We need a wheeled and tracked bomb disposal robot with an arm, for police and army bomb squads. One operator drives it by radio from cover. It has to reach the device, look it over, and then either carry it off or disrupt it where it lies. Plan on 100 a year.

On the road it should do at least 4 km/h. It has to climb 45° stairs and go through an 850 mm doorway. For train aisles and similar places the crew must be able to get it through a 550 mm gap, changing it over on site in gloves and without tools. Ready to go, it should stay under 250 kg. The arm lifts 11 kg at full stretch and 27 kg close in. It reaches 1.3 m ahead of whatever the robot stands on, and takes hold of things up to 250 mm wide. The operator also needs a view from 1.6 m up, to look into cars. It runs for 3 hours on 24 V, because that's what the chargers in the vans supply. It works outdoors in rain and down to -20 °C.

It carries two of the squads' water jet disruptors, ready to fire. Each has a 32 mm barrel, 376 mm long ahead of the breech shoulder, weighs 1.15 kg and kicks with 24 N·s. A lost radio link must stop all movement, and no single electrical fault may fire a barrel.

# The design

**Stairs and gaps decide the running gear**

On a 45° stair with 200 mm risers the nosings lie 283 mm apart. A rigid track long enough to bridge four of them would be too long to turn in a corridor. I use short main tracks with axles 381 mm apart, and four swinging track arms (flippers) of 381 mm. Laid flat, they bear over 3 × 381 = 1,143 mm, which is four nosings. Raised, they leave a short vehicle.

Road speed wants large tyres and the 550 mm gap wants none, so the wheels come off. Four 350 mm tyres make the robot 735 mm wide. Without them the idler screws stand 239 mm from the centreline and the right-hand muzzles 258 mm, so the gap needed is 497 mm. Each wheel centres on a 50 mm nose, is driven by three dowels, and is drawn on by a hand lever with an M10 stud. Four wheel nuts would need a tool.

Each side has one 600 W gearmotor on the rear axle, and the main track drives the front one. At 75 rpm the tyres give 0.35π × 75/60 = 1.37 m/s. On the stair, 220 kg asks 763 N a side. At the cleats' 133 mm radius that is 102 N·m, above the 75 N·m rating but about half the 200 N·m peak.

Each flipper pair shares a motor and a cross shaft: 170 N·m × 51/17 = 510 N·m. The flipper swings on a 55 mm bore crossed roller bearing, and the 25 mm track axle runs through its hub. That puts two independent motions on one centre.

**The arm and what holds it up**

The shoulder sits at the front of the hull, 482 mm up. Links of 460 and 355 mm, 830 mm from wrist to fingertips and a 150 mm extension reach 1,440 mm beyond the flat front flippers.

I estimate 17, 9 and 19 kg for upper arm, forearm and wrist, centred 0.25, 0.68 and 1.2 m out. They load the shoulder with 325 N·m, and 11 kg at 1.74 m adds 188, so it carries 513 N·m. Linear actuators would be cheap and stiff, but can't swing a joint through 210°. I use a worm gearmotor into a strain wave reducer. Size 32 peaks at 459 N·m, too little for the shoulder, so that gets size 40, with a drive rating of 525 N·m. Elbow and wrist get size 32.

Each reducer's output is bolted to a pivot plate, and a crossed roller bearing takes the tilting load. At the elbow and wrist eight M8 screws at 25 kN grip to 8 × 25 × 0.15 × 20 mm = 600 N·m. A hexagon shaft passes back through the hollow drive to the angle sensor, so the sensor reads the joint itself and needs no homing.

Stretched with 11 kg, the arm would tip the robot over its front wheels. By my estimate of the masses, the front flippers must press on the ground with about 705 N at their tips, or 268 N·m of the pair's 510. An operator busy with a device may forget that, so the control board is to see to it. Its software, for this and for the shots below, isn't in the model yet. Without its arm the robot weighs about 175 kg, and 151 kg once the four wheels of 6 kg are off. That still holds it down with 151 × 9.81 × 0.1905 = 282 N·m about the front axle. From the joint sensors the board reckons the arm's moment there, always as if 27 kg hung in the gripper and the extension were out until it has run home, and stops the arm at 260 N·m. That is only 8% under the 282, which rests on estimated masses centred midway between the axles, so the robot must be weighed axle by axle before release and the limit set from that. Folded with the wrist level, the arm comes to 265 × 0.85 + 186 × 0.42 - 255 × 0.07 = 286 N·m, so it travels with the wrist 30° up, at 265 × 0.75 + 186 × 0.38 - 255 × 0.07 = 252 N·m. It may go further out only once the current of the front flippers' motor has shown that they press on the ground, and until it is back the board neither lifts them nor drives.

Sideways the 260 N·m always hold, about the middle of the main track, since the board can't tell whether the wheels are on. There 151 × 9.81 × 0.207 = 307 N·m hold the robot down, and the arm at full stretch may turn about 27° to either side.

The gripper's spindle pulls a crosshead that swings two parallelograms. A 35 mm stroke opens the pads to 300 mm. At 100 rpm the motor would press them together with only 260 N, too little for a wet case of 27 kg. Geared down to 50 rpm it gives 520 N, and takes 24 s for the whole stroke. The bronze thread then bears 14 MPa, which suits so slow a screw. At the motor's peak the cranks see about 190 MPa and the crosshead's pins up to 580, so the cranks are cut from 7075 and the pins are hardened.

**Two barrels that kick**

With its 0.14 kg plunger, a barrel recoils with 24²/(2 × 1.29) = 223 J. Clamped rigidly and stopped in 2 ms, it would push with 12 kN and bend the wrist beyond yield. I put each barrel in a hydraulic recoil brake of 130 mm stroke that passes on 2.3 kN: 223 J needs at least 97 mm.

That force acts 238 mm from the middle of the wrist cheek, giving about 545 N·m. In 22 mm plate this means 80 MPa in the full section and 94 MPa through the first screw row, against a yield of about 240.

With the arm folded it also twists the turret with about 2.3 kN × 0.2 m = 460 N·m, three times what its drive gives. A bigger gearbox would serve only for shots and knocks, so the turret gear runs between friction rings. Six spring packs of 1,020 N make it slip at 6,120 × 0.35 × 2 × 0.045 = 193 N·m. After a slip, the angle is zeroed against the stop.

The barrels and sights are toed out 5° to point past the open fingers. Each firing relay is fed by the firing board's own safety controller and grounded by the control board, so both must agree. Each barrel's lead stays shorted until it fires.

**Making a hundred a year**

A hundred sets don't repay casting dies. Hull sides, deck and arm links are cut from 6061 plate on a router or mill, which asks for flat parts with pockets and generous inside corners. Covers, belly and radio box are laser cut from 5052 and folded where they need it. Gears and axles are 42CrMo4, hobbed or turned, and the axles' bearing seats are ground. Rollers, guides and shoes are acetal and run without grease in mud.

Only the tracks must be moulded. Main and flipper belts both have 50 pitches of 31.75 mm, so one length of endless aramid ply serves both moulds.

I buy the motors, reducers, bearings, tyres, cameras, radios and recoil brakes.

**Power and cables**

Two 12 V, 40 Ah lead-acid blocks stand in an open, drained well in the middle of the hull, where their 25 kg steadies the arm. Lithium would be lighter, but most cells can't be charged below freezing. Current passes a 200 A fuse, a master switch and a contactor. The stop button or a lost link opens the contactor, which cuts the motors and sets the spring brakes.

The arm's cable passes the pitch joints on the left, away from the motors. At shoulder and elbow it lies in a plugged spiral that winds up like a clock spring, so it bends and isn't twisted. At the wrist it is a loop, and a slip ring feeds the gripper.

**Assembly and service**

The track and flipper motors and the hull's boards go on two inner frames. The hull sides, with axles and flipper gears fitted, slide on over dowels. The deck comes complete with turret drive and mast, then the belly closes the hull. Tracks go on slack from the side before their idlers. Batteries, arm, radio box, camera head and wheels follow. Taking off the belly opens the boards. The arm must be raised to lift out the batteries, on charger power if they are flat.

**Check against the brief**

- Radio from cover: data and video radios are aboard. The operator's set is still missing from the model; range to be tested.
- 4 km/h: met, 4.9 on tyres.
- 45° stairs: with the wheels off, torque met for short climbs only; grip and balance to be tested.
- 850 mm doorway: met, 735.
- 550 mm gap: met, 497 with the barrels fitted.
- Changeover in gloves: no tools needed. The flipper pairs lift one end at a time, so each bears at most half the weight: 1,079 N × 0.38 m = 410 N·m of 510. Drawing a wheel on with 7 kN takes about 14 N·m, some 250 N on the short lever; to be tested.
- 250 kg: met, about 220.
- 11 kg stretched: the shoulder has only 2% in hand, on estimated masses; if the finished arm is heavier, it must be lightened. The elbow sees about 295 N·m against a mean rating of 281 and a peak of 459, so this is for short lifts; to be tested.
- 27 kg close in: met on torque with the extension in and both upper arm and forearm upright, where each pitch joint sees about 268 N·m, against a mean rating of 281 at elbow and wrist and peaks of 459 and 433. The control board wants the front flippers down here too, since the moment about the front axle is 268 + 706 × 0.15 = 374 N·m. Folded with such a load and the wrist 30° up, the arm leaves only 30 N·m for a hard stop without the wheels, and the elbow sees 265 × 1.03 + 186 × 0.65 + 88 × 0.22 = 413 N·m. So the operator turns the wrist 70° up before folding the arm, which leaves about 170 and brings the elbow down to about 271; to be tested. Held by friction alone the load needs 265/(2 × 520) = 0.25 at the pads, where 260 N would need 0.51 and a wet case could slip; to be tested.
- 1.3 m reach: met, 1.44.
- 250 mm objects: met, 300.
- View from 1.6 m: met, 1.83. Play of 0.4 mm over 90 mm of guiding lets the raised camera sway about 4 mm either way.
- 3 hours: not shown. 40 Ah allows at most 13 A on average, and lead-acid gives less when drained this fast or in frost. The average current of a typical job must be worked out, then tested.
- Rain and -20 °C: hull and boxes have gaskets or sealant, and the slide has 0.5 mm of play so that its acetal guide can shrink; to be tested. Cold oil may stiffen the recoil brakes, so their maker must state the force at -20 °C.
- Two disruptors: carried, and the wrist cheek bears the shot. On an upright arm, though, the upper of the level barrels kicks 0.88 m above the shoulder: 2.3 kN × 0.88 m = 2.0 kN·m for about 10 ms, against its reducer's peak of 802 N·m. The elbow, 0.42 m below it, sees 1.0 kN·m against 459 N·m. The arm's inertia takes part of that, but I don't count on it. From the joint sensors the control board must reckon each barrel's lever about the pitch joints, and ground the firing relay only where 2.3 kN on that lever, with the arm's weight added, stays below every reducer's peak. So it refuses a level shot from an upright arm. It allows one from the folded arm, where the shoulder sees at most 2.3 kN × 0.23 m = 0.53 kN·m and the elbow 2.3 kN × 0.065 m = 0.15 kN·m, besides 0.15 from the arm's weight. The poses it allows are to be tested.
- Lost link and firing faults: the circuit provides for both, but doesn't yet prove that no single fault fires a barrel. An analysis of the firing circuit, welded relay contacts included, must come before release; to be tested fault by fault.

design.py (build123d, millimetres) builds the pieces and their assembly, and ends with product, the parts list, where each made piece names the folder of its shop programs. Part 1 of 6:

FILE: design.py
"""Wheeled and tracked bomb disposal robot. +y is forward, +x the robot's right side."""
import math
from collections import defaultdict, namedtuple
from contextlib import contextmanager

from build123d import *


# Inch plate and sheet
HALF, THREE_EIGHTHS, FIVE_SIXTEENTHS, QUARTER, SKIN, SHEET = 12.7, 9.53, 7.94, 6.35, 4.76, 2.28
LEAD_IN, PILOT = 0.5, 3  # chamfer of turned edges, depth of a register
TIGHT, SNUG = 0.03, 0.01  # interference of a press fit, and of a bearing seat (k5, N7)
SLIP, EASY = 0.04, 0.15  # play of a turned spigot, and of a milled register

# Screws: pitch, clearance hole, counterbore, and (head diameter, head height, key) by standard
PITCH = {3: 0.5, 4: 0.7, 5: 0.8, 6: 1, 6.35: 0.706, 8: 1.25, 10: 1.5, 12: 1.75, 16: 1.5, 22: 1.5, 32: 1.5}
CLEAR = {3: 3.4, 4: 4.5, 5: 5.5, 6: 6.6, 8: 9, 10: 11}
SPOTFACE = {3: 6.5, 4: 7.6, 5: 9.5, 6: 11, 8: 14.5, 10: 17.5}
HEADS = {"ISO4762": {3: (5.5, 3, 2.5), 4: (7, 4, 3), 5: (8.5, 5, 4), 6: (10, 6, 5), 8: (13, 8, 6), 10: (16, 10, 8)},
         "ISO7380": {3: (5.7, 1.65, 2), 4: (7.6, 2.2, 2.5), 5: (9.5, 2.75, 3), 6: (10.5, 3.3, 4), 8: (14, 4.4, 5)},
         "ISO10642": {4: (8.96, 2.48, 2.5), 5: (11.2, 3.1, 3), 6: (13.44, 3.72, 4)},
         "ISO4026": {4: (4, 0, 2), 6: (6, 0, 3)}}
CAP, BUTTON, SUNK, GRUB = HEADS
CIRCLIPS = {12: (11.5, 1, 16.5), 14: (13.4, 1, 18.5), 15: (14.3, 1, 19.5), 25: (23.9, 1.2, 31), 32: (30.3, 1.5, 39),
            50: (47, 2, 56.5)}  # DIN 471: groove, thickness, outside
KEYS = {14: (5, 5, 3, 2.3), 25: (8, 7, 4, 3.3)}  # DIN 6885: width, height, depth in shaft, depth in hub
LONG_KEY, SHORT_KEY = 40, 28
PEG, PEG_L = 6, 12  # short dowels
GASKET, GASKET_SHEET = 0.8, 1  # as squeezed, and as cut
O_RING, RING_GROOVE = (26, 3), (4, 2.3)  # ISO 3601: bore and cord; width and depth of its groove

# Bearings
Ball = namedtuple("Ball", "bore outside width")
B6005, B6001, F6902, B6805, B6810 = Ball(25, 47, 12), Ball(12, 28, 8), Ball(15, 28, 7), Ball(25, 37, 7), Ball(50, 65, 7)
F6902_FLANGE = (30.5, 1.5)
Crossed = namedtuple("Crossed", "bore outside width rollers inner_pcd outer_pcd screws boss")
SMALL_RING, LARGE_RING = Crossed(55, 120, 15, 85, 65, 105, 8, 78), Crossed(80, 165, 22, 124, 97, 148, 10, 112)
RING_SINK, RING_GRIP, SHIM = 5.4, 23, 3

# Hull
HULL_X, HULL_Y, DECK_Z = 120, 350, 330
SIDE_X, RIM_Z, WALL_Y = HULL_X - HALF, DECK_Z - HALF - GASKET, HULL_Y - SKIN
FLOOR_Y, FLOOR_Z, CHINE_Z, CHINE_R, BILGE_R = 225, 92, 168, 8, 80
HULL_LINE = [(-WALL_Y, RIM_Z, 0), (-WALL_Y, CHINE_Z, CHINE_R), (-FLOOR_Y, FLOOR_Z, BILGE_R),
             (FLOOR_Y, FLOOR_Z, BILGE_R), (WALL_Y, CHINE_Z, CHINE_R), (WALL_Y, RIM_Z, 0)]
BELLY_SCREWS = [(0.25, 0.7), (0.45,), (0.15, 0.4, 0.6, 0.85), (0.55,), (0.3, 0.75)]  # shares of each straight of the hull line
DECK_SCREW_Y, EDGE_X = (-325, -255, -185, -95, 95, 185, 255, 325), HULL_X - HALF / 2
HATCH_Z, HATCH_HOLE, HATCH_PCD, HATCH_D = 252, 76, 94, 108
FRAME_X, FRAME_T = 78, FIVE_SIXTEENTHS  # inner frames
FRAME_LINE = [(-338, 175), (-225, 102), (225, 102), (338, 175), (338, 274), (180, 274), (180, 250), (-338, 250)]
FRAME_SPACERS = [(-324, 236), (-70, 232), (-85, 120), (60, 232), (290, 160)]
FRAME_WINDOW, SPACER_D, SPACER_SINK = (0, 178, 76, 70), 16, 2
FRAME_DOWELS, FRAME_DOWEL_L = [(-255, 236), (300, 236)], 40
BUSH_COVER_D, BUSH_COVER_PCD = 50, 39
BATTERY, WELL_Z, WELL_PLAY, TERMINAL = (197, 165, 170), 259, (1.2, 3.4), (78, 60)
POST, STRAP_PAD, PAD_GAP = (16, 10), (180, 50, 6), 4
FUSE_BAR, FUSE_AT, MAIN_FUSE, LUG_RISE = (52, 20, 3), 30, (20, 19, 10), 3
WELL = (BATTERY[0] + 2 * (WELL_PLAY[0] + SHEET), 2 * (BATTERY[1] + WELL_PLAY[1] + SHEET), DECK_Z - WELL_Z + SHEET)
WELL_SCREW_X, STRAP_W, STRAP_T = (-60, 0, 60), 50, 1.52
WELL_GAP, WELL_CORNER, DRAIN_AT, DRAIN_D, DRAIN_WALL, GROMMET_D, BREATHER_AT = 1.2, 3, (0, 161), 9.525, 1.2, 15, (-44, -150)
BAR_D, BAR_Y, BAR_Z, LUG_X, LUG_W, LUG_DROP, LUG_EYE = 19.05, -364, 350, 82, 26, 60, 13
EAR_SCREWS = [(-328, 262), (-328, 290)]

# Running gear
AXLE_Y, AXLE_Z, AXLE_D, COLLAR_D = 190.5, 175, 25, 30
TYRE_D, TYRE_W, TYRE_X, KNOB_H, KNOBS = 350, 122, 306.5, 8, 24
BEAD_D, RIM_D, RIM_W, RIM_DISC = 152.4, 186, 92, 4  # 6 inch bead seat
FLIPPER, REAR_LIFT, FRONT_LIFT = 381, 67.5, 22.5
TRACK_PITCH, TRACK_W, TRACK_GAP, SPROCKET_TEETH, TIP_TEETH = 31.75, 36, 3, 24, 22
SPROCKET_R, TIP_R = (n * TRACK_PITCH / math.tau for n in (SPROCKET_TEETH, TIP_TEETH))  # at the cords
CORD, BACK, CLEAT, CLEAT_L = 2, 4, 12, 30  # inside, back and cleat tops from the cords
RIB, RIB_W, LUG_R, LUG_SPAN, NOTCH_R, CORD_BAND = 8, 6, 5.5, 18, 6.5, (34, 1.2)
ROLLER_D, IDLER_D, PIN_D, PIN_THROW, ROLLER_BOSS = 72, 92, 25, 5, 2
ROLLERS, IDLER = [(148, -79.3), (248, -76.6)], (190, 48)
ROLLER_BOSS_D, ROLLER_GRIP, ROLLER_SINK, PIN_SHOULDER, PIN_FLOAT = 48, 0.08, 2, 28.5, 0.1
MAIN_IDLER_RISE, IDLER_POST_D = 76, 44
RING_X = HULL_X - PILOT
PLATE_X, PLATE_ROOT_R, PLATE_TIP_R = RING_X + SMALL_RING.width + SHIM, 66, 46
MID_X = 187.5  # between flipper track and main track
TRACK_X = MID_X - TRACK_GAP / 2 - TRACK_W
HUB_X, HUB_END, HUB_RELIEF, SEAL_W = 95, 175, 42, 7
ROOT_FLANGE, ROOT_PCD = 98, 86
WEB, SPROCKET_ROOM, SPROCKET_BORE, SPROCKET_PCD, SPROCKET_HUB_D, SPROCKET_FLANGE, SPROCKET_HUB_L = 8, 212, 50, 76, 98, 14, 42
SPROCKET_HOLES = (152, 8, 40)  # circle, count, diameter
DRIVE_END, IDLE_END, AXLE_END = 35, 90, MID_X + TRACK_GAP / 2 + TRACK_W  # the axles end flush with the main tracks
GUARD_X, GUARD_D, WHEEL_HUB_D, WHEEL_SPIGOT, WHEEL_NOSE, WHEEL_END, WHEEL_PCD = 229, 266, 75, 40, 34, 326, 58
WHEEL_X, WHEEL_FOOT, WHEEL_ROOM, GUARD_PCD, DOG_PROUD = MID_X + WEB + SPROCKET_FLANGE, 104, (40, 84), 89, 10
DRAW_STUD, DRAW_THREAD, LEVER_HUB, LEVER_ARM = (10, 120), 22, (22, 34), (64, 14, 10)
TIP_WINDOWS, TIP_WINDOW_R, TIP_WINDOW, TIP_CORNER, TIP_WEB = 8, 80, (20, 26), 5.5, 6
TIP_HUB_D, TIP_ROOM, TIP_SINK, TIP_LIP, TIP_PCD, TIP_CAP_D = 72, 192, 6, 3, 60, 70
STUB_D, STUB_PCD, STUB_FLANGE = 64, 48, 4
SHOE_POSTS, SHOE_TOP, SHOE_L, POST_D, POST_NECK = [(-25, 114), (25, 114)], 130, 180, 28, 18

# Drives in the hull
GEAR_MODULE, GEAR_TEETH, PINION_TEETH, GEAR_W, GEAR_X, BACKLASH = 3, 51, 17, 18, 87, 0.12
GEAR_CENTRES, REAR_SHAFT_RISE = GEAR_MODULE * (GEAR_TEETH + PINION_TEETH) / 2, 15
SHAFT_ANGLE = {"rear": 180 - REAR_SHAFT_RISE, "front": 180}
JOURNAL_D, SHAFT_HEX, BUSH_D, BUSH_FLANGE, DRIVE_KEY_X = 20, 22, 26, 2, FRAME_X - LONG_KEY / 2
TRACK_BOX_D, TRACK_BOX_W, TRACK_PCD, TRACK_PILOT, TRACK_MOTOR = 104, 77, 84, 60, (76, 60, 195, 224)
FLIP_BOX_D, FLIP_PCD, FLIP_PILOT, FLIP_LENGTHS = 95, 78, 50, (70, 52, 24)
BOARD, BOARD_T, BOARD_AT, BOARD_HOLES, STANDOFFS = (140, 100), 1.6, (260, 222), (130, 90), (8, 22)
BRIDGE, BRIDGE_BASE, BRIDGE_AT, BRIDGE_HOLES = (76, 89, 46), 6, (300, 222), (60, 80)
CONTACTOR, CONTACTOR_AT, MINUS_BAR, MINUS_BAR_AT, UNIT_HOLES = (48, 56, 58), (164, 174), (48, 32, 25), (164, 233), 30

# Turret
TURRET_Y, TURRET_MODULE, TURRET_TEETH, TURRET_PINION, TURRET_GEAR_W, TURRET_BORE = 285, 2, 54, 18, 20, 46  # gearing
TURRET_MOTOR_ANGLE, TURRET_MOTOR_D, TURRET_PCD, TURRET_PILOT, TURRET_SHAFT = -60, 62, 52, 40, 14
TURRET_POSTS, TURRET_DROP, TURRET_BOSS = [(-12, 208), (70, 188), (94, 245)], 36, 10.5
PINION_HUB, PINION_BUSH = (28, 31), (20, 10)
LINING, CLUTCH_FLANGE, CLUTCH_WEAR = (100, 80, 1.5), 5, 0.7  # outside, bore and thickness of a friction ring
DISC_SPRING, DISC_FITTED = (12.5, 6.2, 0.7), 0.83  # DIN 2093 A 12.5: 1 high when free, 510 N as fitted
TURRET_STOP, STOP_SECTOR = 56, 57  # radii of the stop screw and of the sector that meets it
TABLE_D, TURRET_HUB_H, TABLE_T, TURRET_SWING = 130, 17, 15.88, 90
TABLE_SCREWS, BRACKET_SCREW_Y = [(-56, 0), (4, -54), (4, 54), (54, 0)], (-34, 34)
TURRET_Z = DECK_Z - PILOT + SMALL_RING.width
TABLE_Z = TURRET_Z + TURRET_HUB_H + TABLE_T

# Arm
SHOULDER_Y, SHOULDER_Z, UPPER_ARM, FOREARM = 340, 482, 460, 355
UPPER_ANGLE, FORE_ANGLE, WRIST_ANGLE = 156.5, -4, 6
UPPER_X, UPPER_T, FORE_T, BRACKET_T = 13, 44, 50, 38
KNEE_AT, KNEE_ANGLE, LINK_W, LINK_WALL, LINK_FLOOR, HUB_FLOOR, BLEND = 387, 14, 80, 9, 6, 10, 30
LAP_FROM, POCKET_TO, DOWEL, DOWEL_L = 262, 296, 8, 24
LAP_SCREWS, LAP_DOWELS = [(x, y) for x in (315, 355, 395) for y in (-25, 25)], [(320, 0), (400, 0)]
SHOULDER_R, ELBOW_R, WRIST_R, BRACKET_R, BRACKET_FOOT, BRACKET_ROOM, ELBOW_ROOM = 86, 68, 64, 78, 46, 124, 112
FORE_X = UPPER_X + UPPER_T + PILOT - SMALL_RING.width - SHIM - FORE_T
BRACKET_X = UPPER_X + PILOT - LARGE_RING.width - SHIM - BRACKET_T
HUMP, PANEL = (185, 130, 52), (182, 200, 52, 2)  # forearm: middle, length, height (, depth)
Reducer = namedtuple("Reducer", "ring body pcd flange output_pcd bolt hand")
SMALL_REDUCER, LARGE_REDUCER = Reducer(SMALL_RING, 88, 104, 120, 40, 35, 1), Reducer(LARGE_RING, 130, 146, 162, 62, 40, -1)
REDUCER_FLANGE, OUTPUT_T, OUTPUT_PILOT, DRIVE_BORE, PIVOT_SPIGOT = 12, 11.9, 22, 10, 6
WORM_D, WORM_H, WORM_OFFSET, WORM_PCD, WORM_EARS, WORM_PILOT, WORM_SHAFT = 68, 49, 32, 80, (205, 270, 335), 44, 20
CAN_D, CAN_Z, CAN_FROM, CAN_TO, BRAKE_TO, SENSOR_D, SENSOR_H = 58, 31, 44, 140, 162, 36, 12
SENSOR_HEX, SENSOR_SHAFT_L, SENSOR_PCD, SENSOR_EAR = 6.35, 136, 44, 3
MOTOR_TURN = {"shoulder": 9, "elbow": 105, "wrist": 180}

# Wrist and gripper; stations are measured from the wrist's pitch axis
TUBE, TUBE_FROM, TUBE_TO, EXTENSION = 88.9, 70, 460, 150
ARM_X = FORE_X + PILOT - SMALL_RING.width - SHIM + TUBE / 2
TUBE_ROOM, GUIDE_PLAY = TUBE - 2 * QUARTER, 0.4  # the pistons and guides of wrist and mast are milled to this play in each measured lot of tube
CHEEK_R, CHEEK_TO, CHEEK_SCREWS = 58, 152, [(u, v) for u in (92, 117, 142) for v in (-30, 30)]
CHEEK_T, CHEEK_PEGS = 22, [(104, -30), (130, 30)]
SLIDE_D, SLIDE_WALL, SLIDE_FROM, SLIDE_TO = 69.85, 3.175, 172, 476
SLIDE_SEAT, SLIDE_SEATS = 64.2, (22, 76)  # the tube's bored ends
SLIDE_PLAY = 0.5  # the acetal guide stays free on the drawn tube in frost
PISTON_L, PISTON_SPIGOT, GUIDE_L, GUIDE_FLANGE, GUIDE_SCREW = 20, 20, 30, 6, 30
NOSE_D, NOSE_TO, NOSE_PCD, ROLL_FROM, ROLL_FLOOR, ROLL_ROOM = 88, 520, 79, 366, 8, 54
ROLL_SEAT = 484  # rear face of the rear roll bearing
ROLL_MOTOR, ROLL_BRAKE, ROLL_PCD, ROLL_PILOT, ROLL_HEX, HEX_L = (52, 146), 18, 35, 25, 12, 37
STEM_D, STEM_FROM, SLEEVE_FROM, SLEEVE_ROOM, SLEEVE_FLANGE, SLIP_RING = 20, 381, 412, 43, 71, (42, 26)
PALM_AT, PALM, PALM_PCD, COUPLING_D = 538, (92, 52, 16), 60, 50
GRIP_MOTOR, GRIP_PCD, GRIP_PILOT, GRIP_SCREW, GRIP_SCREW_L = (42, 108), 35, 25, 12, 92
CRANK_AT, FOLLOWER_STEP, LINK, CRANK_ARM, GRIP_SHUT, GRIP_SWING = (42, 592), (22, -16), 132, 26, 10, 85
LINK_EYE, POST_SEAT, LINK_PIN, FINGER_H, FINGER_L, LINK_GAP, PAD = 17, 10, 8, 38, 108, 38.6, (80, 36, 3)
CROSSHEAD, POST_WAIST, GRIP_STOP_X = (60, 24, 25), 12.5, 14
TOE_IN = 0.4  # the pads close tip first, and lie flat once the pins have taken up their play
RAM_Z, RAM_FROM, RAM_BODY_TO, RAM_TUBE_TO, RAM_D, RAM_TUBE_D, RAM_ROD_D = TUBE / 2 + 21, 150, 246, 468, 34, 22, 14
CLEVIS, BEACON_AT, ARM_CAMERA_AT, ARM_CAMERA_DIP = (44, 22, 32), 112, 300, 21
TOOL_FOOT, CARRIERS, TOOL_X, TOOL_Z, TOOL_D = (176, 316, 76), (205, 281), 193, (-3, 62), 32
TOOL_ROOT, TOE_OUT, BARRELS = TUBE / 2 + THREE_EIGHTHS, 5, ("lower", "upper")  # barrels and sights point past the open fingers at any roll
BREECH, BREECH_CAP, BARREL_L, WEB_Z = (44, 24), 34, 376, 26.3
BUFFER, BUFFER_FLANGE, PLUNGER_D, RECOIL, RECOIL_FORCE, CARRIER_EYE = (50, 150), (58, 6), 38, 130, 2300, 66
PLUNGER_COLLAR = (44, 8)
WEB_HOLES, FOOT_WINDOW = (34, (86, 131, 176)), (46, 44)
WRIST_PANEL, WRIST_PANEL_AT = (112, 70), 382
PANEL_WINDOW = (84, 52)
FIRING_BOX, FIRING_AT, FIRING_WALL = (96, 72, 39), 123, 4
FIRING_BOARD, FIRING_BOARD_AT, FIRING_HOLES, FIRING_BAY = (58, 52), (9, 0), (32, 44), -30
SIGHTS = {"Aiming laser": (193, 129, 22), "Aiming camera": (183, 200, 40)}

# Mast and heads
MAST_X, MAST_Y, MAST, MAST_WALL, MAST_FOOT_Z, MAST_TOP, MAST_STROKE = -44, -230, (50.8, 76.2), 3.175, 268, 975, 610
POLE, POLE_TOP, HEAD_PLATE_D = 31.75, 1020, 104
FOOT_T, FOOT_SPIGOT, MAST_PISTON, MAST_PISTON_Z, MAST_GUIDE, MAST_FLANGE = 6, 12, 40, 290, 15, (96, 94)
POLE_SPIGOT, GUIDE_SPIGOT = 24, MAST_TOP - MAST_PISTON_Z - MAST_PISTON - MAST_STROKE  # the piston stops on the guide
GUIDE_TOP, WIPER_T, WIPER_HOLES = (MAST[0] + 6, MAST[1] + 6), 2, (40, 66)
LEAD_SCREW, LEAD_NUT = (12, 690), (20, 30)
NUT_SEAT = (4.2, 2)  # diameter and depth of the two seats in which set screws lock the lead nut
KEEPER_PCD = 35  # the heads of two screws keep the thrust bearing in the foot
CASE, CASE_TAIL, CASE_WALL, CASE_ROOM = (152, 60, 52), 122, 8, 34
HEAD_MOTOR, HEAD_MOTOR_HOLES, HEAD_SHAFT = (58, 40, 33), [(x, y) for x in (-35, 13) for y in (-15, 15)], (8, 26)
SPINDLE_FLANGE, SPINDLE_PCD, SPINDLE_OUT, CASE_SEAT = 31, 22, 11, 13
TILTS = {"mast tilt": (-42, 146), "arm tilt": (-22, 168)}  # the gear case's back and the tilt axis, from the bracket's foot
BRACKET_TOE, SPEAKER_DROP = 20, 112
CAMERA, CAMERA_WALL, LENS_D, WINDOW_D, WINDOW_SINK, BLOCK_CAMERA = (140, 90, 74), 5, 38, 44, 3, (92, 56, 48)
BRACE_Z, MAST_PLAY, BOX_STAYS = 918, 0.4, (500, 650)

# Radio box and deck fittings
BOX, BOX_Y, BOX_Z, BOX_GASKET, BOX_RIM = (235, 250, 105), -340, 578, 1.5, 15
COVER_PITCH, COVER_EDGE, RADIO_SCREWS = (40, 48), 8, [(x, y) for x in (-96, 96) for y in (7, 35)]
RADIO, TRANSMITTER = (200, 100, 40), (110, 70, 30)
AERIAL_AT, WHIPS = (-76, -392), [(1, -405), (88, -405)]
PATCH_Y, PATCH_Z = -420, (600, 670)  # the right whip is fed through a link on the side wall
JACK_THREAD, JACK_FLATS, PATCH_RISE, PATCH_BOOT = 6.35, 8, 13, (6, 16)  # SMA, 1/4-36
SOCKET_D, SOCKET_H, SOCKET_FLANGE, SOCKET_PCD, SOCKET_KNOB, AERIAL_TUBE, AERIAL_TOP, AERIAL_D = 31, 125, 58, 45, 82, 22.225, 1136, 12.3
FERRULE, FERRULE_Z, RAIN_COLLAR = (28, 33), 952, (38, 6)
SOCKET_ROOM, WEEP_D, BOX_BREATHER_X = (23, 30), 3, -100
JUNCTION, JUNCTION_AT, JUNCTION_WALL, CONVERTER = (96, 60, 66), (-40, -316), 5, (84, 48, 42)
DECK_GLANDS = {"radio": (40, -322), "stop": (26, -262), "head": (55, -262), "plus": (26, -196), "minus": (72, -196)}
MASTER_AT, MASTER_BODY, MASTER_HOLES, MASTER_NECK, STOP_AT = (82, -318), (46, 46, 45), (36, 36), (22, 12), (45, -368)
MASTER_SHAFT, MASTER_GRUB = (10, 30), 22
FUSE_BOX, FUSE_BOX_AT, FUSE_BOX_HOLES, FUSE_STUB = (70, 46, 38), (-70, 202), (62, 34), (44, 28, 15)
STOP_COLLAR, STOP_NECK, STOP_HEAD, STOP_RISE, STOP_STEM, STOP_NUT, STOP_BLOCK = (29.5, 11), (22, 13), (40, 19), 39, 18.04, (29, 6, -2), (10, 38, 47)
FRONT_FITTINGS, FRONT_STUD = {"Driving camera": (88, 300), "Front lamp": (-86, 326)}, 18
BLANK, BLANK_AT, BLANK_PCD = (32, 17), (0, 96), 22

# Cable ways and plugs
GLAND_H, GLAND_BORE, GLAND_STATION, GLAND_SPREAD, SLEEVE_WAY = 25, 10, 127, 29, 12.5
PLUG_BLOCK, BLOCK_AT, BLOCK_PCD, UPPER_GLAND, YOKE_GLAND = (46, 48, 14), (123, -8), 30, (200, 8), (280, 0)
BLOCK_PLUG, LEAD_PLUG, PLUG_NOSE, PLUG_BARB = (44, 11, 14), (14, 8, 12), 6, 0.5
LEAD_PLUGS = {"lamp": (-11, 12), "arm camera": (4, 12), "firing": (-11, -12), "slide": (4, -12)}  # on the block's face: forward, up
WRIST_HATCH, WRIST_WINDOW, WINDOW_CORNER, WRIST_HATCH_AT = (74, 78), (54, 52), 8, 120
CABLE_BORE, TWIN_WAYS = 14, {5: -2, 3: 3}  # a twin gland's holes: diameter, offset
SPIRAL_R, SPIRAL_SWEEP, SPIRAL_PITCH, SPIRAL_ROOT, SPIRAL_START = 76, 600, 20, 30, {"turret": 120, "forearm": -90}  # the trunk's turns about shoulder and elbow
TRUNK_THREAD, TRUNK_PLUG, TRUNK_BACK, ANGLED_PLUG = 32, (40, 32), (26, 25), (33, 28)  # the angled plug's cable: above the panel, ahead of the axis
UPPER_SOCKETS, FORE_SOCKET = [(200, 0), (272, 0)], (250, 0)
POWER_PLUGS = {"axes": ("rear", -4), "supply": ("upper", -45), "bus": ("lower", 45)}  # the board's edge, and the place along it
CONTROL_PLUGS = {"head": ("rear", 26), "supply": ("rear", -0.5), "mast": ("rear", -19.5), "coil": ("rear", -32), "drive": ("lower", -54), "arm": ("lower", -24),
                 "firing": ("lower", 3), "tracks": ("lower", 32), "bus": ("lower", 45), "deck": ("lower", 55)}  # none opens upward, under the turret
FIRING_PLUGS = {"lower": ("rear", -22), "input": ("rear", -11), "key": ("rear", 0), "upper": ("rear", 22)}
POWER_PEGS = {"axes": (4.6, 28.7)}  # the sockets' pegs: from the edge, apart
CONTROL_PEGS = {"head": (4.6, 16.7), "supply": (4.6, 10.7), "mast": (4.6, 0), "drive": (6.6, 0), "arm": (4.6, 28.7)}


# Places and patterns. A hole's place lies on the surface, its z pointing out of the metal.
LOW, HIGH = (Align.CENTER, Align.CENTER, Align.MIN), (Align.CENTER, Align.CENTER, Align.MAX)
CUT, FLIP, MIDDLE = Mode.SUBTRACT, Rot(180, 0, 0), [(0, 0)]


def polar(r, angle, centre=(0, 0)):
    return centre[0] + r * math.cos(math.radians(angle)), centre[1] + r * math.sin(math.radians(angle))


def ring(pcd, count, start=0, centre=(0, 0)):
    return [polar(pcd / 2, start + 360 * k / count, centre) for k in range(count)]


def corners(size, centre=(0, 0)):
    return [(centre[0] + i * size[0] / 2, centre[1] + j * size[1] / 2) for i in (-1, 1) for j in (-1, 1)]


def frame(origin, z, x):
    return Plane(origin, x_dir=x, z_dir=z).location


def on(z, points=MIDDLE):
    return [Pos(x, y, z) for x, y in points]


def under(z, points=MIDDLE):
    return [Pos(x, y, z) * FLIP for x, y in points]


def facing(normal, *points):
    return [Plane(point, z_dir=normal).location for point in points]


def radial(d, z, count, start=0):
    return [facing((x, y, 0), (x, y, z))[0] for x, y in ring(d, count, start)]


def raised(places, by):
    return [place * Pos(0, 0, by) for place in places]


# Features, for use inside a BuildPart or BuildSketch
def holes(d, places, depth):
    with Locations(*places):
        Cylinder(d / 2, depth, align=HIGH, mode=CUT)


def tapped(m, places, depth):
    """Blind threads, drilled three pitches deeper."""
    holes(m, places, depth)
    holes(round(m - PITCH[m] + 0.01, 1), places, depth + 3 * PITCH[m])


def counterbored(m, places, depth, sink):
    holes(CLEAR[m], places, depth)
    holes(SPOTFACE[m], places, sink)


def countersunk(m, places, depth):
    holes(CLEAR[m], places, depth)
    mouth = HEADS[SUNK][m][0]
    with Locations(*places):
        Cone(CLEAR[m] / 2, mouth / 2, (mouth - CLEAR[m]) / 2, align=HIGH, mode=CUT)


def ring_groove(place):
    wide, deep = RING_GROOVE
    with BuildSketch(Plane(place)) as groove:
        Circle((sum(O_RING) + wide) / 2)
        Circle((sum(O_RING) - wide) / 2, mode=CUT)
    extrude(groove.sketch, -deep, mode=CUT)


def bosses(d, places, height):
    with Locations(*places):
        Cylinder(d / 2, height, align=LOW)


def block(size, at=(0, 0, 0), radius=0, mode=Mode.ADD):
    """A box that stands on at, with round upright edges."""
    with BuildSketch(Plane(at)) as base:
        RectangleRounded(size[0], size[1], radius) if radius else Rectangle(size[0], size[1])
    extrude(base.sketch, size[2], mode=mode)


def discs(d, points=MIDDLE, mode=Mode.ADD):
    with Locations(*points):
        Circle(d / 2, mode=mode)


def outline(points, radius=0):
    """A polygon whose corners are (x, y) with the common radius, or (x, y, radius)."""
    with BuildSketch() as shape:
        Polygon(*[p[:2] for p in points], align=None)
        for x, y, r in [(*p, radius)[:3] for p in points]:
            if r:
                fillet(shape.vertices().sort_by_distance((x, y, 0))[0], r)
    return shape.sketch


def blend(sketch, radius):
    """Rounds the sharp corners of a sketch."""
    sharp = []
    for corner in sketch.vertices():
        ways = [e % t for e in sketch.edges() for t in (0, 1) if (e @ t - Vector(corner)).length < 1e-4]
        if len(ways) == 2 and abs(ways[0].dot(ways[1])) < 0.999:
            sharp.append(corner)
    fillet(sharp, radius)


def bar_between(a, b, width):
    with Locations(((a[0] + b[0]) / 2, (a[1] + b[1]) / 2)):
        SlotCenterToCenter(math.dist(a, b), width, rotation=math.degrees(math.atan2(b[1] - a[1], b[0] - a[0])))


def turned(outside, bore=(), start=0, edge=LEAD_IN, at=Location()):
    """A stepped round body about z. Steps are (diameter, z where it ends); outer corners get a lead-in."""
    def stairs(steps):
        return [(d / 2, z) for (d, end), begin in zip(steps, [start, *(s[1] for s in steps)]) for z in (begin, end)]
    points = [Vector(p) for p in stairs(outside) + stairs(bore or [(0, outside[-1][1])])[::-1]]
    section = []
    for before, p, after in zip(points[-1:] + points, points, points[1:] + points[:1]):
        a, b = p - before, after - p
        drilled = (a + b).Y < 0 and p.X < 13 and start < p.Y < outside[-1][1]
        if edge and p.X and not drilled and a.cross(b).Z > 0 and min(a.length, b.length) > 4 * edge:
            section += [p - a.normalized() * edge, p + b.normalized() * edge]
        else:
            section.append(p)
    spun([(p.X, p.Y) for p in section], at)


def spun(points, at=Location(), mode=Mode.ADD):
    revolve(at * (Plane.XZ * outline(points)), Axis.Z.located(at), mode=mode)


def keyway(d, start, end):
    width, _, _, deep = KEYS[d]
    block((d / 2 + deep, width, end - start), ((d / 2 + deep) / 2, 0, start), mode=CUT)


def keyseat(d, z, length):
    width, _, deep, _ = KEYS[d]
    with BuildSketch(Plane((d / 2 - deep, 0, z), x_dir=(0, 0, 1), z_dir=(1, 0, 0))) as seat:
        SlotOverall(length, width - TIGHT)
    extrude(seat.sketch, deep, mode=CUT)


def grooved(d, z, way=1, seat=None):
    """Steps of a shaft up to and through the groove of a circlip that bears on the face at z."""
    groove, thick, _ = CIRCLIPS[d]
    low, high = sorted((z, z + way * (thick + 0.1)))
    return [(seat or d, low), (groove, high)]


def flatted(d, start, end, mode=Mode.ADD, play=0):
    """A shaft, or its bore, with a flat 1 deep toward +x."""
    with BuildSketch(Plane.XY.offset(start)) as section:
        Circle((d + play) / 2)
        with Locations((d - 1 + play / 2, 0)):
            Rectangle(d, d, mode=CUT)
    extrude(section.sketch, end - start, mode=mode)


def hexagon(flats, start, end, mode=Mode.ADD):
    with BuildSketch(Plane.XY.offset(start)) as section:
        RegularPolygon(flats / 2, 6, major_radius=False)
    extrude(section.sketch, end - start, mode=mode)


def tooth_gaps(module, teeth, width):
    """Cuts 20 degree involute teeth; one tooth lies on +x."""
    pitch_r = module * teeth / 2
    base_r, root_r, out_r = pitch_r * math.cos(math.radians(20)), pitch_r - 1.25 * module, pitch_r + 1.1 * module

    def half_gap(r):
        roll = [math.tan(a) - a for a in (math.acos(min(base_r / r, 1)), math.radians(20))]
        return math.degrees(math.pi / 2 / teeth + BACKLASH / 2 / pitch_r + roll[0] - roll[1])
    round_r = module * (0.5 if base_r > root_r else 0.35)
    foot_r = max(base_r, root_r + round_r)
    flank = [polar(r, half_gap(r)) for r in (foot_r + (out_r - foot_r) * k / 4 for k in range(5))]
    heel = polar(root_r + round_r, half_gap(foot_r))
    with BuildSketch() as gap:
        with BuildLine() as side:
            if foot_r == base_r:
                Line(heel, flank[0])
            Spline(*flank)
            Line(flank[-1], (out_r + module, 0))
            root = Line((root_r, 0), (root_r, heel[1] - round_r))
            TangentArc(root @ 1, heel, tangent=(0, 1))
            mirror(side.edges(), Plane.XZ)
        make_face()
    extrude([(Rot(0, 0, (k + 0.5) * 360 / teeth) * gap.sketch).face() for k in range(teeth)], width, dir=(0, 0, 1), mode=CUT)


def folded(line, t):
    """Section of a bent sheet. line is its left face, as (x, y, inside radius)."""
    spots = [Vector(p[:2]) for p in line]
    ways = [(b - a).normalized() for a, b in zip(spots, spots[1:])]
    left, right = [], []
    for spot, (_, _, r), a, b in zip(spots, line, ways[:1] + ways, ways + ways[-1:]):
        far = spot + (a + b).cross(Vector(0, 0, 1)) * (t / (1 + a.dot(b)))
        turn = a.cross(b).Z
        left.append((spot.X, spot.Y, r + t * (turn < -1e-6)))
        right.append((far.X, far.Y, r + t * (turn > 1e-6)))
    return outline(right + left[::-1])


def tray(size, t):
    """A folded tray, open toward +z; the walls across y lap the other two."""
    # The corner seams are filled with polyurethane sealant, which is not drawn
    w, l, h = size
    for plane, across, along, wall in ((Plane.XZ, w, l, l - 2 * t - 1), (Plane.YZ, l, w, w)):
        a = across / 2 - t
        extrude(plane * folded([(-a, h, 0), (-a, t, t), (a, t, t), (a, h, 0)], t), along / 2 - 2 * t, both=True)
        for x in (-a - t, a):
            extrude(plane * outline([(x, 2 * t), (x + t, 2 * t), (x + t, h), (x, h)]), wall / 2, both=True)


# Track paths. Wheels are (centre, radius at the cords), anticlockwise; a negative radius bears on the back.
def track_arcs(wheels):
    """For each wheel: centre, radius, and the angles of the outward normal where the track meets and leaves it."""
    leave = [math.degrees(math.atan2(b[1] - a[1], b[0] - a[0]) - math.acos((ra - rb) / math.dist(a, b)))
             for (a, ra), (b, rb) in zip(wheels, wheels[1:] + wheels[:1])]
    return [(c, r, a, a + (b - a) % math.copysign(360, r)) for (c, r), a, b in zip(wheels, leave[-1:] + leave, leave)]


def track_stations(wheels, spacing, first):
    """Even places along the cords, x pointing outward; one lies at the angle first on the first wheel."""
    arcs, legs = track_arcs(wheels), []
    for (c, r, a, b), (c2, r2, _, _) in zip(arcs, arcs[1:] + arcs[:1]):
        p, q = Vector(polar(r, b, c)), Vector(polar(r2, b, c2))
        legs.append((math.radians(b - a) * r, lambda f, c=c, r=r, a=a, b=b: Location(polar(r, a + f * (b - a), c), a + f * (b - a))))
        legs.append(((q - p).length, lambda f, p=p, q=q, b=b: Location(p + (q - p) * f, b)))
    length = sum(leg[0] for leg in legs)
    count, places = round(length / spacing), []
    for k in range(count):
        s = (math.radians((first - arcs[0][2]) % 360) * arcs[0][1] + k * length / count) % length
        for size, place in legs:
            if s <= size:
                places.append(place(s / size))
                break
            s -= size
    return places


def track_band(wheels, inner, outer):
    with BuildSketch() as band:
        for off, mode in ((outer, Mode.ADD), (inner, CUT)):
            with BuildLine():
                bends = [ThreePointArc(*(polar(r + off, t, c) for t in (a, (a + b) / 2, b))) for c, r, a, b in track_arcs(wheels)]
                for one, other in zip(bends, bends[1:] + bends[:1]):
                    Line(one @ 1, other @ 0)
            make_face(mode=mode)
    return band.sketch


# Places that follow from the sizes
IDLER_R = -IDLER_D / 2 - CLEAT - 0.1
MAIN_WHEELS = [((-AXLE_Y, 0), SPROCKET_R), ((AXLE_Y, 0), SPROCKET_R), ((-PIN_THROW, MAIN_IDLER_RISE), IDLER_R)]  # all tracks are 50 pitches long
FLIPPER_WHEELS = [((0, 0), SPROCKET_R), ((FLIPPER, 0), TIP_R), (IDLER, IDLER_R)]
FIRST_LUG = 180 + 180 / SPROCKET_TEETH
AXLES = {"rear": (-AXLE_Y, AXLE_Z), "front": (AXLE_Y, AXLE_Z)}
SHAFTS = {end: polar(GEAR_CENTRES, SHAFT_ANGLE[end], AXLES[end]) for end in AXLES}
IDLER_POST = (0, AXLE_Z + MAIN_IDLER_RISE)
ROOT_PEGS, BUSH_COVER_SCREWS = ring(ROOT_PCD, 8, 22.5), ring(BUSH_COVER_PCD, 3)
WHEEL_DOGS, GUARD_SCREWS = ring(SPROCKET_PCD, 6, 30), ring(GUARD_PCD, 6)
WELL_OPENING = (WELL[0] + 2 * WELL_GAP, WELL[1] + 2 * WELL_GAP, HALF)
SHOE_Z = AXLE_Z - SPROCKET_R + CORD + 0.1
POST_L = MID_X + TRACK_GAP / 2 - (TRACK_X - PLATE_X - HALF) - HULL_X
PIN_L = TRACK_X + TRACK_W + 0.3 - PLATE_X - HALF
PIN_STEP = (PIN_L - ROLLER_BOSS - TRACK_W) / 2 + ROLLER_SINK - PIN_FLOAT
SPACER_FROM = PIN_STEP + PIN_FLOAT + B6805.width
LUG_WAY = RIB - CORD + 1
DECK_SCREWS = [(x, y) for x in (-EDGE_X, EDGE_X) for y in DECK_SCREW_Y]
STRAP_SCREWS = [(-EDGE_X, 0), (EDGE_X, 0)]
STRAP_LINE = [(HULL_X, 0, 0), (BATTERY[0] / 2 + 1, 0, 2), (BATTERY[0] / 2 + 1, WELL_Z + BATTERY[2] + PAD_GAP - DECK_Z, 2)]
STRAP_LINE += [(-x, z, r) for x, z, r in STRAP_LINE[::-1]]
TURRET_MOTOR = polar(TURRET_MODULE * (TURRET_TEETH + TURRET_PINION) / 2, TURRET_MOTOR_ANGLE, (0, TURRET_Y))
GEAR_DROP = TURRET_BOSS + CLUTCH_FLANGE + LINING[2]  # below the bearing
CLUTCH_DROP = GEAR_DROP + TURRET_GEAR_W + LINING[2]
CLUTCH_PEGS = ring(SMALL_RING.inner_pcd, 2, 22.5)
CLUTCH_SCREWS = [spot for k, spot in enumerate(ring(SMALL_RING.inner_pcd, 8, 22.5)) if k % 4]
SPRING_PACK = 2 * (DISC_FITTED + DISC_SPRING[2])
PINION_TOP = QUARTER + TURRET_DROP + HALF - PILOT - GEAR_DROP  # above the gearbox
MAST_SCREWS = corners((MAST_FLANGE[0] - 20, MAST_FLANGE[1] - 20))
JUNCTION_SCREWS = corners((JUNCTION[0] - 11, JUNCTION[1] - 11))
CONVERTER_SCREWS, TERMINAL_SCREWS, UNIT_SCREWS = corners((56, 34)), ring(24, 2), ring(UNIT_HOLES, 2)
BRACKET_MID, BRACKET_DROP = TURRET_Y - SHOULDER_Y, TABLE_Z - SHOULDER_Z
CASE_SCREWS = corners((CASE[0] - 11, CASE[1] - 11), (CASE[0] / 2 - CASE_TAIL, 0))
CAMERA_SCREWS = corners((CAMERA[0] - 11, CAMERA[1] - 11))
LENS_AT = (CAMERA_WALL - CAMERA[1] / 2 + BLOCK_CAMERA[1] / 2, CAMERA[2] - 5 - BLOCK_CAMERA[2] / 2)
BLOCK_SCREWS = facing((0, -1, 0), *[(x, -CAMERA[1] / 2, LENS_AT[1]) for x in (-20, 20)])
CASE_GLANDS = [frame((-103, s * CASE[1] / 2, CASE_ROOM / 2), (0, s, 0), (0, 0, 1)) for s in (-1, 1)]
LAMP_SEAT, CAMERA_GLAND = frame((0, CAMERA[1] / 2, CAMERA[2] / 2), (0, 1, 0), (1, 0, 0)), facing((-1, 0, 0), (-CAMERA[0] / 2, 8, CAMERA[2] / 2))[0]
HEAD_LINES = {name: [(back, high + CASE[0] - CASE_TAIL, 0), (back, SKIN, 6), (BRACKET_TOE, SKIN, 0)] for name, (back, high) in TILTS.items()}
COVER_SCREWS = [p for k in range(-2, 3) for s in (-1, 1) for p in
                ((k * COVER_PITCH[0], s * (BOX[1] / 2 - COVER_EDGE)), (s * (BOX[0] / 2 - COVER_EDGE), k * COVER_PITCH[1]))]
STAY_SCREW_X, TRANSMITTER_SCREWS = (-70, -10, 50), corners((90, 50))
PALM_SCREWS = [polar(PALM_PCD / 2, a) for a in (30, 150, 210, 330)]
PALM_PLATE_X = (-39, 39)
GRIP_PIVOTS = [(s * (CRANK_AT[0] + k * FOLLOWER_STEP[0]), CRANK_AT[1] + k * FOLLOWER_STEP[1]) for s in (1, -1) for k in (0, 1)]
CRANK_PIN = polar(CRANK_ARM, 90 + GRIP_SWING / 2 - GRIP_SHUT)
SHUT_PIN = polar(CRANK_ARM, 180 + GRIP_SWING / 2, CRANK_AT)
GRIP_STROKE = round(2 * (CRANK_AT[1] - SHUT_PIN[1]))
GRIP_STOPS = [(x, SHUT_PIN[1] + GRIP_STROKE + (CROSSHEAD[1] + POST_WAIST) / 2) for x in (-GRIP_STOP_X, GRIP_STOP_X)]
FINGER_AT = polar(LINK, 90 + GRIP_SHUT, CRANK_AT)
FINGER_FACE = PAD[2] - FINGER_AT[0]
TOOL_FOOT_SCREWS = [(u, v) for u in (TOOL_FOOT[0] + 8, TOOL_FOOT[1] - 8) for v in (-26, 26)]
FOOT_HEEL = (CARRIERS[0] - sum(TOOL_FOOT[:2]) / 2, THREE_EIGHTHS)
FOOT_CREST = polar(CARRIERS[1] + HALF + 4 - CARRIERS[0], TOE_OUT, FOOT_HEEL)
BUFFER_FROM = CARRIERS[1] + HALF + BUFFER_FLANGE[1] - BUFFER[1]
PLUNGER_END = BUFFER[1] + RECOIL + PLUNGER_COLLAR[1]  # the plunger's spring draws the breech onto the buffer
PANEL_SCREWS, FIRING_SCREWS, WRIST_HATCH_SCREWS = (corners((size[0] - 11, size[1] - 11)) for size in (WRIST_PANEL, FIRING_BOX, WRIST_HATCH))
FIRING_POSTS, FIRING_WAYS = corners(FIRING_HOLES, FIRING_BOARD_AT), {name: (FIRING_BAY, along) for name, (_, along) in FIRING_PLUGS.items()}


def belly_screws(z):
    """On the edge of a hull side, in the side's own plane."""
    spots = [Vector(p[0], p[1], z) for p in HULL_LINE]
    return [facing((b - a).cross(Vector(0, 0, 1)), a + (b - a) * f)[0] for a, b, shares in zip(spots, spots[1:], BELLY_SCREWS) for f in shares]


def well_screws(z):
    return [p for s in (-1, 1) for p in facing((0, -s, 0), *[(x, s * WELL[1] / 2, z) for x in WELL_SCREW_X])]


LINK_EDGE = (LINK_W - LINK_WALL) / 2
ELBOW_AT = polar(UPPER_ARM, -KNEE_ANGLE)
UPPER_SCREWS = [(x, s * LINK_EDGE) for x in (100, 175, 250) for s in (-1, 1)]
FORE_SCREWS = [(x, s * LINK_EDGE) for x in (95, 185, 275) for s in (-1, 1)] + ring(2 * ELBOW_R - 12, 4)[1:]
FORE_GLAND = Pos(160, -14, FORE_T - PANEL[3])
BRACKET_SOCKETS, FORE_SOCKETS = [polar(SPIRAL_ROOT, SPIRAL_START["turret"])], [polar(SPIRAL_ROOT, SPIRAL_START["forearm"]), FORE_SOCKET]
BRACKET_SCREWS = ring(BRACKET_R + BRACKET_ROOM / 2, 6, 30)
SENSOR_SCREWS = ring(SENSOR_PCD, 2, 90)
BRACKET_FEET = facing((0, -1, 0), *[(BRACKET_MID + y, BRACKET_DROP, BRACKET_T / 2) for y in BRACKET_SCREW_Y])
RISER_Y, RISER_D, TABLE_WAY = 8, 21, 22  # the cable's way up through table and bracket


def pivot_pegs(bearing):
    """Four dowels between the inner ring's screws carry the joint's torque."""
    return [polar(bearing.inner_pcd / 2, a + s * 180 / bearing.screws) for a in (0, 180) for s in (-1, 1)]


def worm_ears(size):
    return [polar(WORM_PCD / 2, size.hand * a) for a in WORM_EARS]


def tube_face(normal, points):
    """Places on a face of the wrist tube; points are (station, offset across the face)."""
    nx, nz = normal
    return facing((nx, 0, nz), *[(nx * TUBE / 2 + abs(nz) * v, u, nz * TUBE / 2 + abs(nx) * v) for u, v in points])


LEFT, RIGHT, TOP, BOTTOM = (-1, 0), (1, 0), (0, 1), (0, -1)
GUIDE_SCREWS = [p for f in (TOP, BOTTOM) for p in tube_face(f, [(TUBE_TO - GUIDE_L / 2, v) for v in (-GUIDE_SCREW, GUIDE_SCREW)])]
PLUG_SCREWS = [p for f in (TOP, BOTTOM) for p in tube_face(f, [(TUBE_FROM + HALF / 2, v) for v in (-24, 24)])]
CLEVIS_SCREWS = ring(CLEVIS[0] - 12, 2)
TRUNK_GLAND = raised(tube_face(LEFT, [BLOCK_AT]), CHEEK_T)
TUBE_GLANDS = [frame((s * GLAND_SPREAD, GLAND_STATION, TUBE / 2), (0, 0, 1), (0, 1, 0)) for s in (-1, 1)]
BLOCK_WAYS = {**{name: Pos(-u, v, PLUG_BLOCK[2]) for name, (u, v) in LEAD_PLUGS.items()},
              "sights": frame((BLOCK_AT[0] - GLAND_STATION, PLUG_BLOCK[1] / 2, TUBE_ROOM / 2 - GLAND_SPREAD), (0, 1, 0), (1, 0, 0))}
KEEPER_SCREWS, NUT_SEATS = ring(KEEPER_PCD, 2, 90), radial(LEAD_NUT[0], LEAD_NUT[1] / 2, 2)
MAST_TOP_SCREWS, MAST_FOOT_SCREWS = ([p for s in (-1, 1) for p in facing((0, s, 0), (0, s * MAST[1] / 2, z))]
                                     for z in (MAST_TOP - MAST_GUIDE / 2, MAST_FOOT_Z + FOOT_T + FOOT_SPIGOT / 2))


# Hull. Sides and frames lie in their own plane: x forward, y up, z toward the robot's right.
def hull_side(outer_face, inner_face):
    with BuildPart() as side:
        extrude(outline(HULL_LINE), HALF)
        for axle in AXLES.values():
            holes(SMALL_RING.rollers + 7, outer_face([axle]), HALF)
            holes(SMALL_RING.outside + EASY, outer_face([axle]), PILOT)
            holes(5, outer_face(ring(SMALL_RING.outer_pcd, SMALL_RING.screws, 0, axle)), HALF)
        holes(BUSH_D, outer_face(SHAFTS.values()), HALF)
        counterbored(8, outer_face(FRAME_SPACERS), HALF, SPACER_SINK)
        holes(SPACER_D + EASY, inner_face(FRAME_SPACERS), PILOT)
        holes(DOWEL - TIGHT, outer_face(FRAME_DOWELS), HALF)
        holes(4, outer_face([(y0 + y, z0 + z) for y0, z0 in SHAFTS.values() for y, z in BUSH_COVER_SCREWS]), HALF)
        holes(10, outer_face([IDLER_POST, *SHOE_POSTS]), HALF)
        holes(6, outer_face(EAR_SCREWS), HALF)
        tapped(5, belly_screws(HALF / 2), 9)
        tapped(6, facing((0, 1, 0), *[(y, RIM_Z, HALF / 2) for y in (*DECK_SCREW_Y, 0)]), 13)
    return side.part


def make_right_hull_side():
    return hull_side(lambda points: on(HALF, points), lambda points: under(0, points))


def make_left_hull_side():
    return hull_side(lambda points: under(0, points), lambda points: on(HALF, points))


def make_bush_cover():
    with BuildPart() as cover:
        bosses(BUSH_COVER_D, on(0), SHEET)
        holes(CLEAR[4], on(SHEET, BUSH_COVER_SCREWS), SHEET)
    return cover.part


def belly_floor(spot):
    return facing((0, -1, 0), (spot[1], FLOOR_Z - SKIN, spot[0]))

def make_belly():
    with BuildPart() as belly:
        extrude(folded(HULL_LINE, SKIN), HULL_X, both=True)
        holes(CLEAR[5], raised(belly_screws(EDGE_X) + belly_screws(-EDGE_X), SKIN), SKIN)
        holes(HATCH_HOLE, facing((1, 0, 0), (HULL_Y, HATCH_Z, 0)), SKIN)
        holes(4, facing((1, 0, 0), *[(HULL_Y, z, x) for x, z in ring(HATCH_PCD, 6, 0, (0, HATCH_Z))]), SKIN)
        holes(GROMMET_D, belly_floor(DRAIN_AT), SKIN)
        holes(16, belly_floor(BREATHER_AT), SKIN)
    return belly.part


def make_hatch():
    with BuildPart() as hatch:
        bosses(HATCH_D, on(0), SHEET)
        holes(CLEAR[4], on(SHEET, ring(HATCH_PCD, 6)), SHEET)
    return hatch.part


def make_hatch_gasket():
    with BuildPart() as gasket:
        bosses(HATCH_D, on(0), GASKET_SHEET)
        holes(HATCH_HOLE, under(0), GASKET_SHEET)
        holes(CLEAR[4], under(0, ring(HATCH_PCD, 6)), GASKET_SHEET)
    return gasket.part


def inner_frame(outer_face, left):
    with BuildPart() as plate:
        extrude(outline(FRAME_LINE, 6), FRAME_T)
        block((*FRAME_WINDOW[2:], FRAME_T), (*FRAME_WINDOW[:2], 0), 12, CUT)
        holes(TRACK_PILOT + SLIP, outer_face([AXLES["rear"]]), FRAME_T)
        holes(FLIP_PILOT + SLIP, outer_face(SHAFTS.values()), FRAME_T)
        holes(8, outer_face(FRAME_SPACERS), FRAME_T)
        holes(DOWEL + TIGHT, outer_face(FRAME_DOWELS), FRAME_T)
        countersunk(6, outer_face(ring(TRACK_PCD, 6, 30, AXLES["rear"])), FRAME_T)
        if left:
            countersunk(6, outer_face([p for shaft in SHAFTS.values() for p in ring(FLIP_PCD, 4, 0, shaft)]), FRAME_T)
            holes(3, outer_face(corners(BOARD_HOLES, BOARD_AT)), FRAME_T)
        else:
            holes(4, outer_face(corners(BRIDGE_HOLES, BRIDGE_AT)), FRAME_T)
            countersunk(4, outer_face([p for at in (CONTACTOR_AT, MINUS_BAR_AT) for p in ring(UNIT_HOLES, 2, 0, at)]), FRAME_T)
    return plate.part


def make_left_frame():
    return inner_frame(lambda points: under(0, points), True)


def make_right_frame():
    return inner_frame(lambda points: on(FRAME_T, points), False)


def spacer(length):
    with BuildPart() as sleeve:
        turned([(SPACER_D, length)], [(CLEAR[8], length)])
    return sleeve.part


def make_frame_spacer():
    return spacer(SIDE_X + PILOT - FRAME_X - FRAME_T)


def make_deck():
    with BuildPart() as deck:
        block((2 * HULL_X, 2 * HULL_Y, HALF), radius=3)
        block(WELL_OPENING, radius=WELL_CORNER, mode=CUT)
        block((MAST[0] + 4, MAST[1] + 4, HALF), (MAST_X, MAST_Y, 0), 5, CUT)
        holes(SMALL_RING.rollers + 7, on(HALF, [(0, TURRET_Y)]), HALF)
        holes(SMALL_RING.outside + EASY, on(HALF, [(0, TURRET_Y)]), PILOT)
        holes(5, on(HALF, ring(SMALL_RING.outer_pcd, SMALL_RING.screws, 0, (0, TURRET_Y))), HALF)
        holes(CLEAR[6], on(HALF, DECK_SCREWS + STRAP_SCREWS), HALF)
        holes(8, on(HALF, TURRET_POSTS), HALF)
        holes(PINION_BUSH[0] + SLIP, under(0, [TURRET_MOTOR]), PINION_BUSH[1])
        holes(6, on(HALF, [(MAST_X + x, MAST_Y + y) for x, y in MAST_SCREWS]), HALF)
        holes(16, on(HALF, DECK_GLANDS.values()), HALF)
        holes(16.5, on(HALF, FRONT_FITTINGS.values()), HALF)
        holes(22.5, on(HALF, [MASTER_AT]), HALF)
        holes(CLEAR[4], on(HALF, corners(MASTER_HOLES, MASTER_AT)), HALF)
        block((64, 44, HALF), (*JUNCTION_AT, 0), 10, CUT)
        holes(CLEAR[4], on(HALF, [(JUNCTION_AT[0] + x, JUNCTION_AT[1] + y) for x, y in JUNCTION_SCREWS]), HALF)
        block((FUSE_STUB[0] + 3, FUSE_STUB[1] + 3, HALF), (*FUSE_BOX_AT, 0), 5.5, CUT)
        holes(4, on(HALF, corners(FUSE_BOX_HOLES, FUSE_BOX_AT)), HALF)
        tapped(4, raised(well_screws(HALF / 2), -WELL_GAP), 10)
    return deck.part


def make_deck_gasket():
    with BuildPart() as gasket:
        block((2 * HULL_X, 2 * HULL_Y, GASKET_SHEET), radius=3)
        block((2 * SIDE_X - 2, 2 * WALL_Y - 2, GASKET_SHEET), radius=3, mode=CUT)
        holes(CLEAR[6], under(0, DECK_SCREWS + STRAP_SCREWS), GASKET_SHEET)
    return gasket.part


def make_battery_well():
    with BuildPart() as well:
        tray(WELL, SHEET)
        holes(CLEAR[4], raised(well_screws(WELL[2] - HALF / 2), SHEET), SHEET)
        holes(7, under(0, [DRAIN_AT]), SHEET)
    return well.part


def make_drain_tube():
    length = WELL_Z - SHEET - FLOOR_Z + SKIN + 2
    with BuildPart() as tube:
        turned([(DRAIN_D, length)], [(DRAIN_D - 2 * DRAIN_WALL, length)], edge=0)
    return tube.part


def make_battery_strap():
    with BuildPart() as strap:
        extrude(folded(STRAP_LINE, STRAP_T), STRAP_W / 2, both=True)
        holes(CLEAR[6], facing((0, 1, 0), *[(x, STRAP_T, 0) for x, _ in STRAP_SCREWS]), STRAP_T)
    return strap.part


def make_strap_pad():
    with BuildPart() as pad:
        block(STRAP_PAD, radius=3)
    return pad.part


def make_cross_bar():
    with BuildPart() as bar:
        bosses(BAR_D, on(-HULL_X - QUARTER), 2 * (HULL_X + QUARTER))
    return bar.part


def make_tow_lug():
    with BuildPart() as lug:
        with BuildSketch() as shape:
            Rectangle(LUG_W, LUG_DROP - BAR_D / 2, align=(Align.CENTER, Align.MAX))
            fillet(shape.vertices().group_by(Axis.Y)[0], 5)
            discs(LUG_EYE, [(0, BAR_D / 2 - LUG_DROP + 18)], CUT)
        extrude(amount=HALF)
    return lug.part


def make_bar_ear():
    (y, low), (_, high) = EAR_SCREWS
    with BuildPart() as ear:
        extrude(outline([(y - 13, low - 13), (y + 13, low - 13), (y + 13, high + 18), (BAR_Y + 14, BAR_Z + 14),
                         (BAR_Y - 14, BAR_Z + 14), (BAR_Y - 14, BAR_Z - 14)], 10), QUARTER)
        holes(CLEAR[6], on(QUARTER, EAR_SCREWS), QUARTER)
        holes(BAR_D + 0.1, on(QUARTER, [(BAR_Y, BAR_Z)]), QUARTER)
    return ear.part


# Flipper and track drives; z runs outward along the axle.
def make_flipper_gear():
    top = RING_X - GEAR_X
    with BuildPart() as gear:
        turned([(GEAR_MODULE * (GEAR_TEETH + 2), GEAR_W), (SMALL_RING.boss, top)], [(128, top - RING_GRIP), (SMALL_RING.bore, top)])
        holes(CLEAR[5], on(top, ring(SMALL_RING.inner_pcd, SMALL_RING.screws)), RING_GRIP)
        holes(20, on(GEAR_W, ring(103, 8, 22.5)), GEAR_W)
        tooth_gaps(GEAR_MODULE, GEAR_TEETH, GEAR_W)
    return gear.part


def make_flipper_pinion():
    with BuildPart() as gear:
        turned([(GEAR_MODULE * (PINION_TEETH + 2), GEAR_W)], [(SHAFT_HEX, GEAR_W)])
        hexagon(SHAFT_HEX + EASY, 0, GEAR_W, CUT)
        tooth_gaps(GEAR_MODULE, PINION_TEETH, GEAR_W)
    return gear.part


def make_cross_shaft():
    journal, end = JOURNAL_D - SLIP, HULL_X - 1
    with BuildPart() as shaft:
        turned([(journal, -GEAR_X - GEAR_W), (AXLE_D - SLIP, GEAR_X + GEAR_W), (journal, end)], start=-end)
        keyseat(AXLE_D, -DRIVE_KEY_X, LONG_KEY)
        with BuildSketch(Plane.XY.offset(GEAR_X), Plane.XY.offset(-GEAR_X - GEAR_W)):
            Circle(AXLE_D)
            RegularPolygon(SHAFT_HEX / 2, 6, major_radius=False, mode=CUT)
        extrude(amount=GEAR_W, mode=CUT)
    return shaft.part


def make_flipper_hub():
    tube, flange, length = SMALL_RING.bore - SLIP, PLATE_X - HUB_X, HUB_END - HUB_X
    with BuildPart() as hub:
        turned([(tube, flange - SHIM), (SMALL_RING.boss, flange - SHIM + 0.4), (ROOT_FLANGE, flange), (tube, length)],
               [(B6005.outside - SNUG, B6005.width), (HUB_RELIEF, length - SEAL_W - B6005.width), (B6005.outside - SNUG, length)])
        holes(CLEAR[5], on(flange, ring(SMALL_RING.inner_pcd, SMALL_RING.screws)), SHIM)
        holes(PEG + TIGHT, on(flange, ROOT_PEGS), SHIM)
    return hub.part


def axle(inner_end):
    """z = 0 lies between the two sprockets. The wheel's lever screws into the end."""
    end = AXLE_END - MID_X
    with BuildPart() as shaft:
        turned([*grooved(AXLE_D, HUB_X - MID_X, -1, AXLE_D - 2 * SLIP), (AXLE_D + SNUG, HUB_END - SEAL_W - MID_X), (COLLAR_D, -WEB),
                *grooved(AXLE_D, SPROCKET_HUB_L - WEB, 1, AXLE_D - SLIP), (AXLE_D - SLIP, end)], start=inner_end - MID_X)
        keyseat(AXLE_D, SPROCKET_HUB_L / 2 - WEB, LONG_KEY)
        if inner_end < FRAME_X:
            keyseat(AXLE_D, DRIVE_KEY_X - MID_X, LONG_KEY)
        tapped(DRAW_STUD[0], on(end), DRAW_THREAD)
    return shaft.part


def make_drive_axle():
    return axle(DRIVE_END)


def make_idler_axle():
    return axle(IDLE_END)


def toothed_rim(radius, teeth, width, bore):
    """A track wheel: a groove for the guide rib and a notch for each lug."""
    d = 2 * (radius - CORD)
    turned([(d, (TRACK_W - RIB_W - 1) / 2), (2 * (radius - RIB - 1), (TRACK_W + RIB_W + 1) / 2), (d, width)], bore)
    holes(2 * NOTCH_R, on(width, ring(d, teeth)), width)


def make_sprocket():
    width = TRACK_W + TRACK_GAP / 2
    with BuildPart() as sprocket:
        toothed_rim(SPROCKET_R, SPROCKET_TEETH, width, [(SPROCKET_ROOM, width - WEB), (SPROCKET_BORE, width)])
        holes(SPROCKET_HOLES[2], on(width, ring(*SPROCKET_HOLES[:2])), WEB)
        holes(CLEAR[8], on(width, ring(SPROCKET_PCD, 6)), WEB)
    return sprocket.part
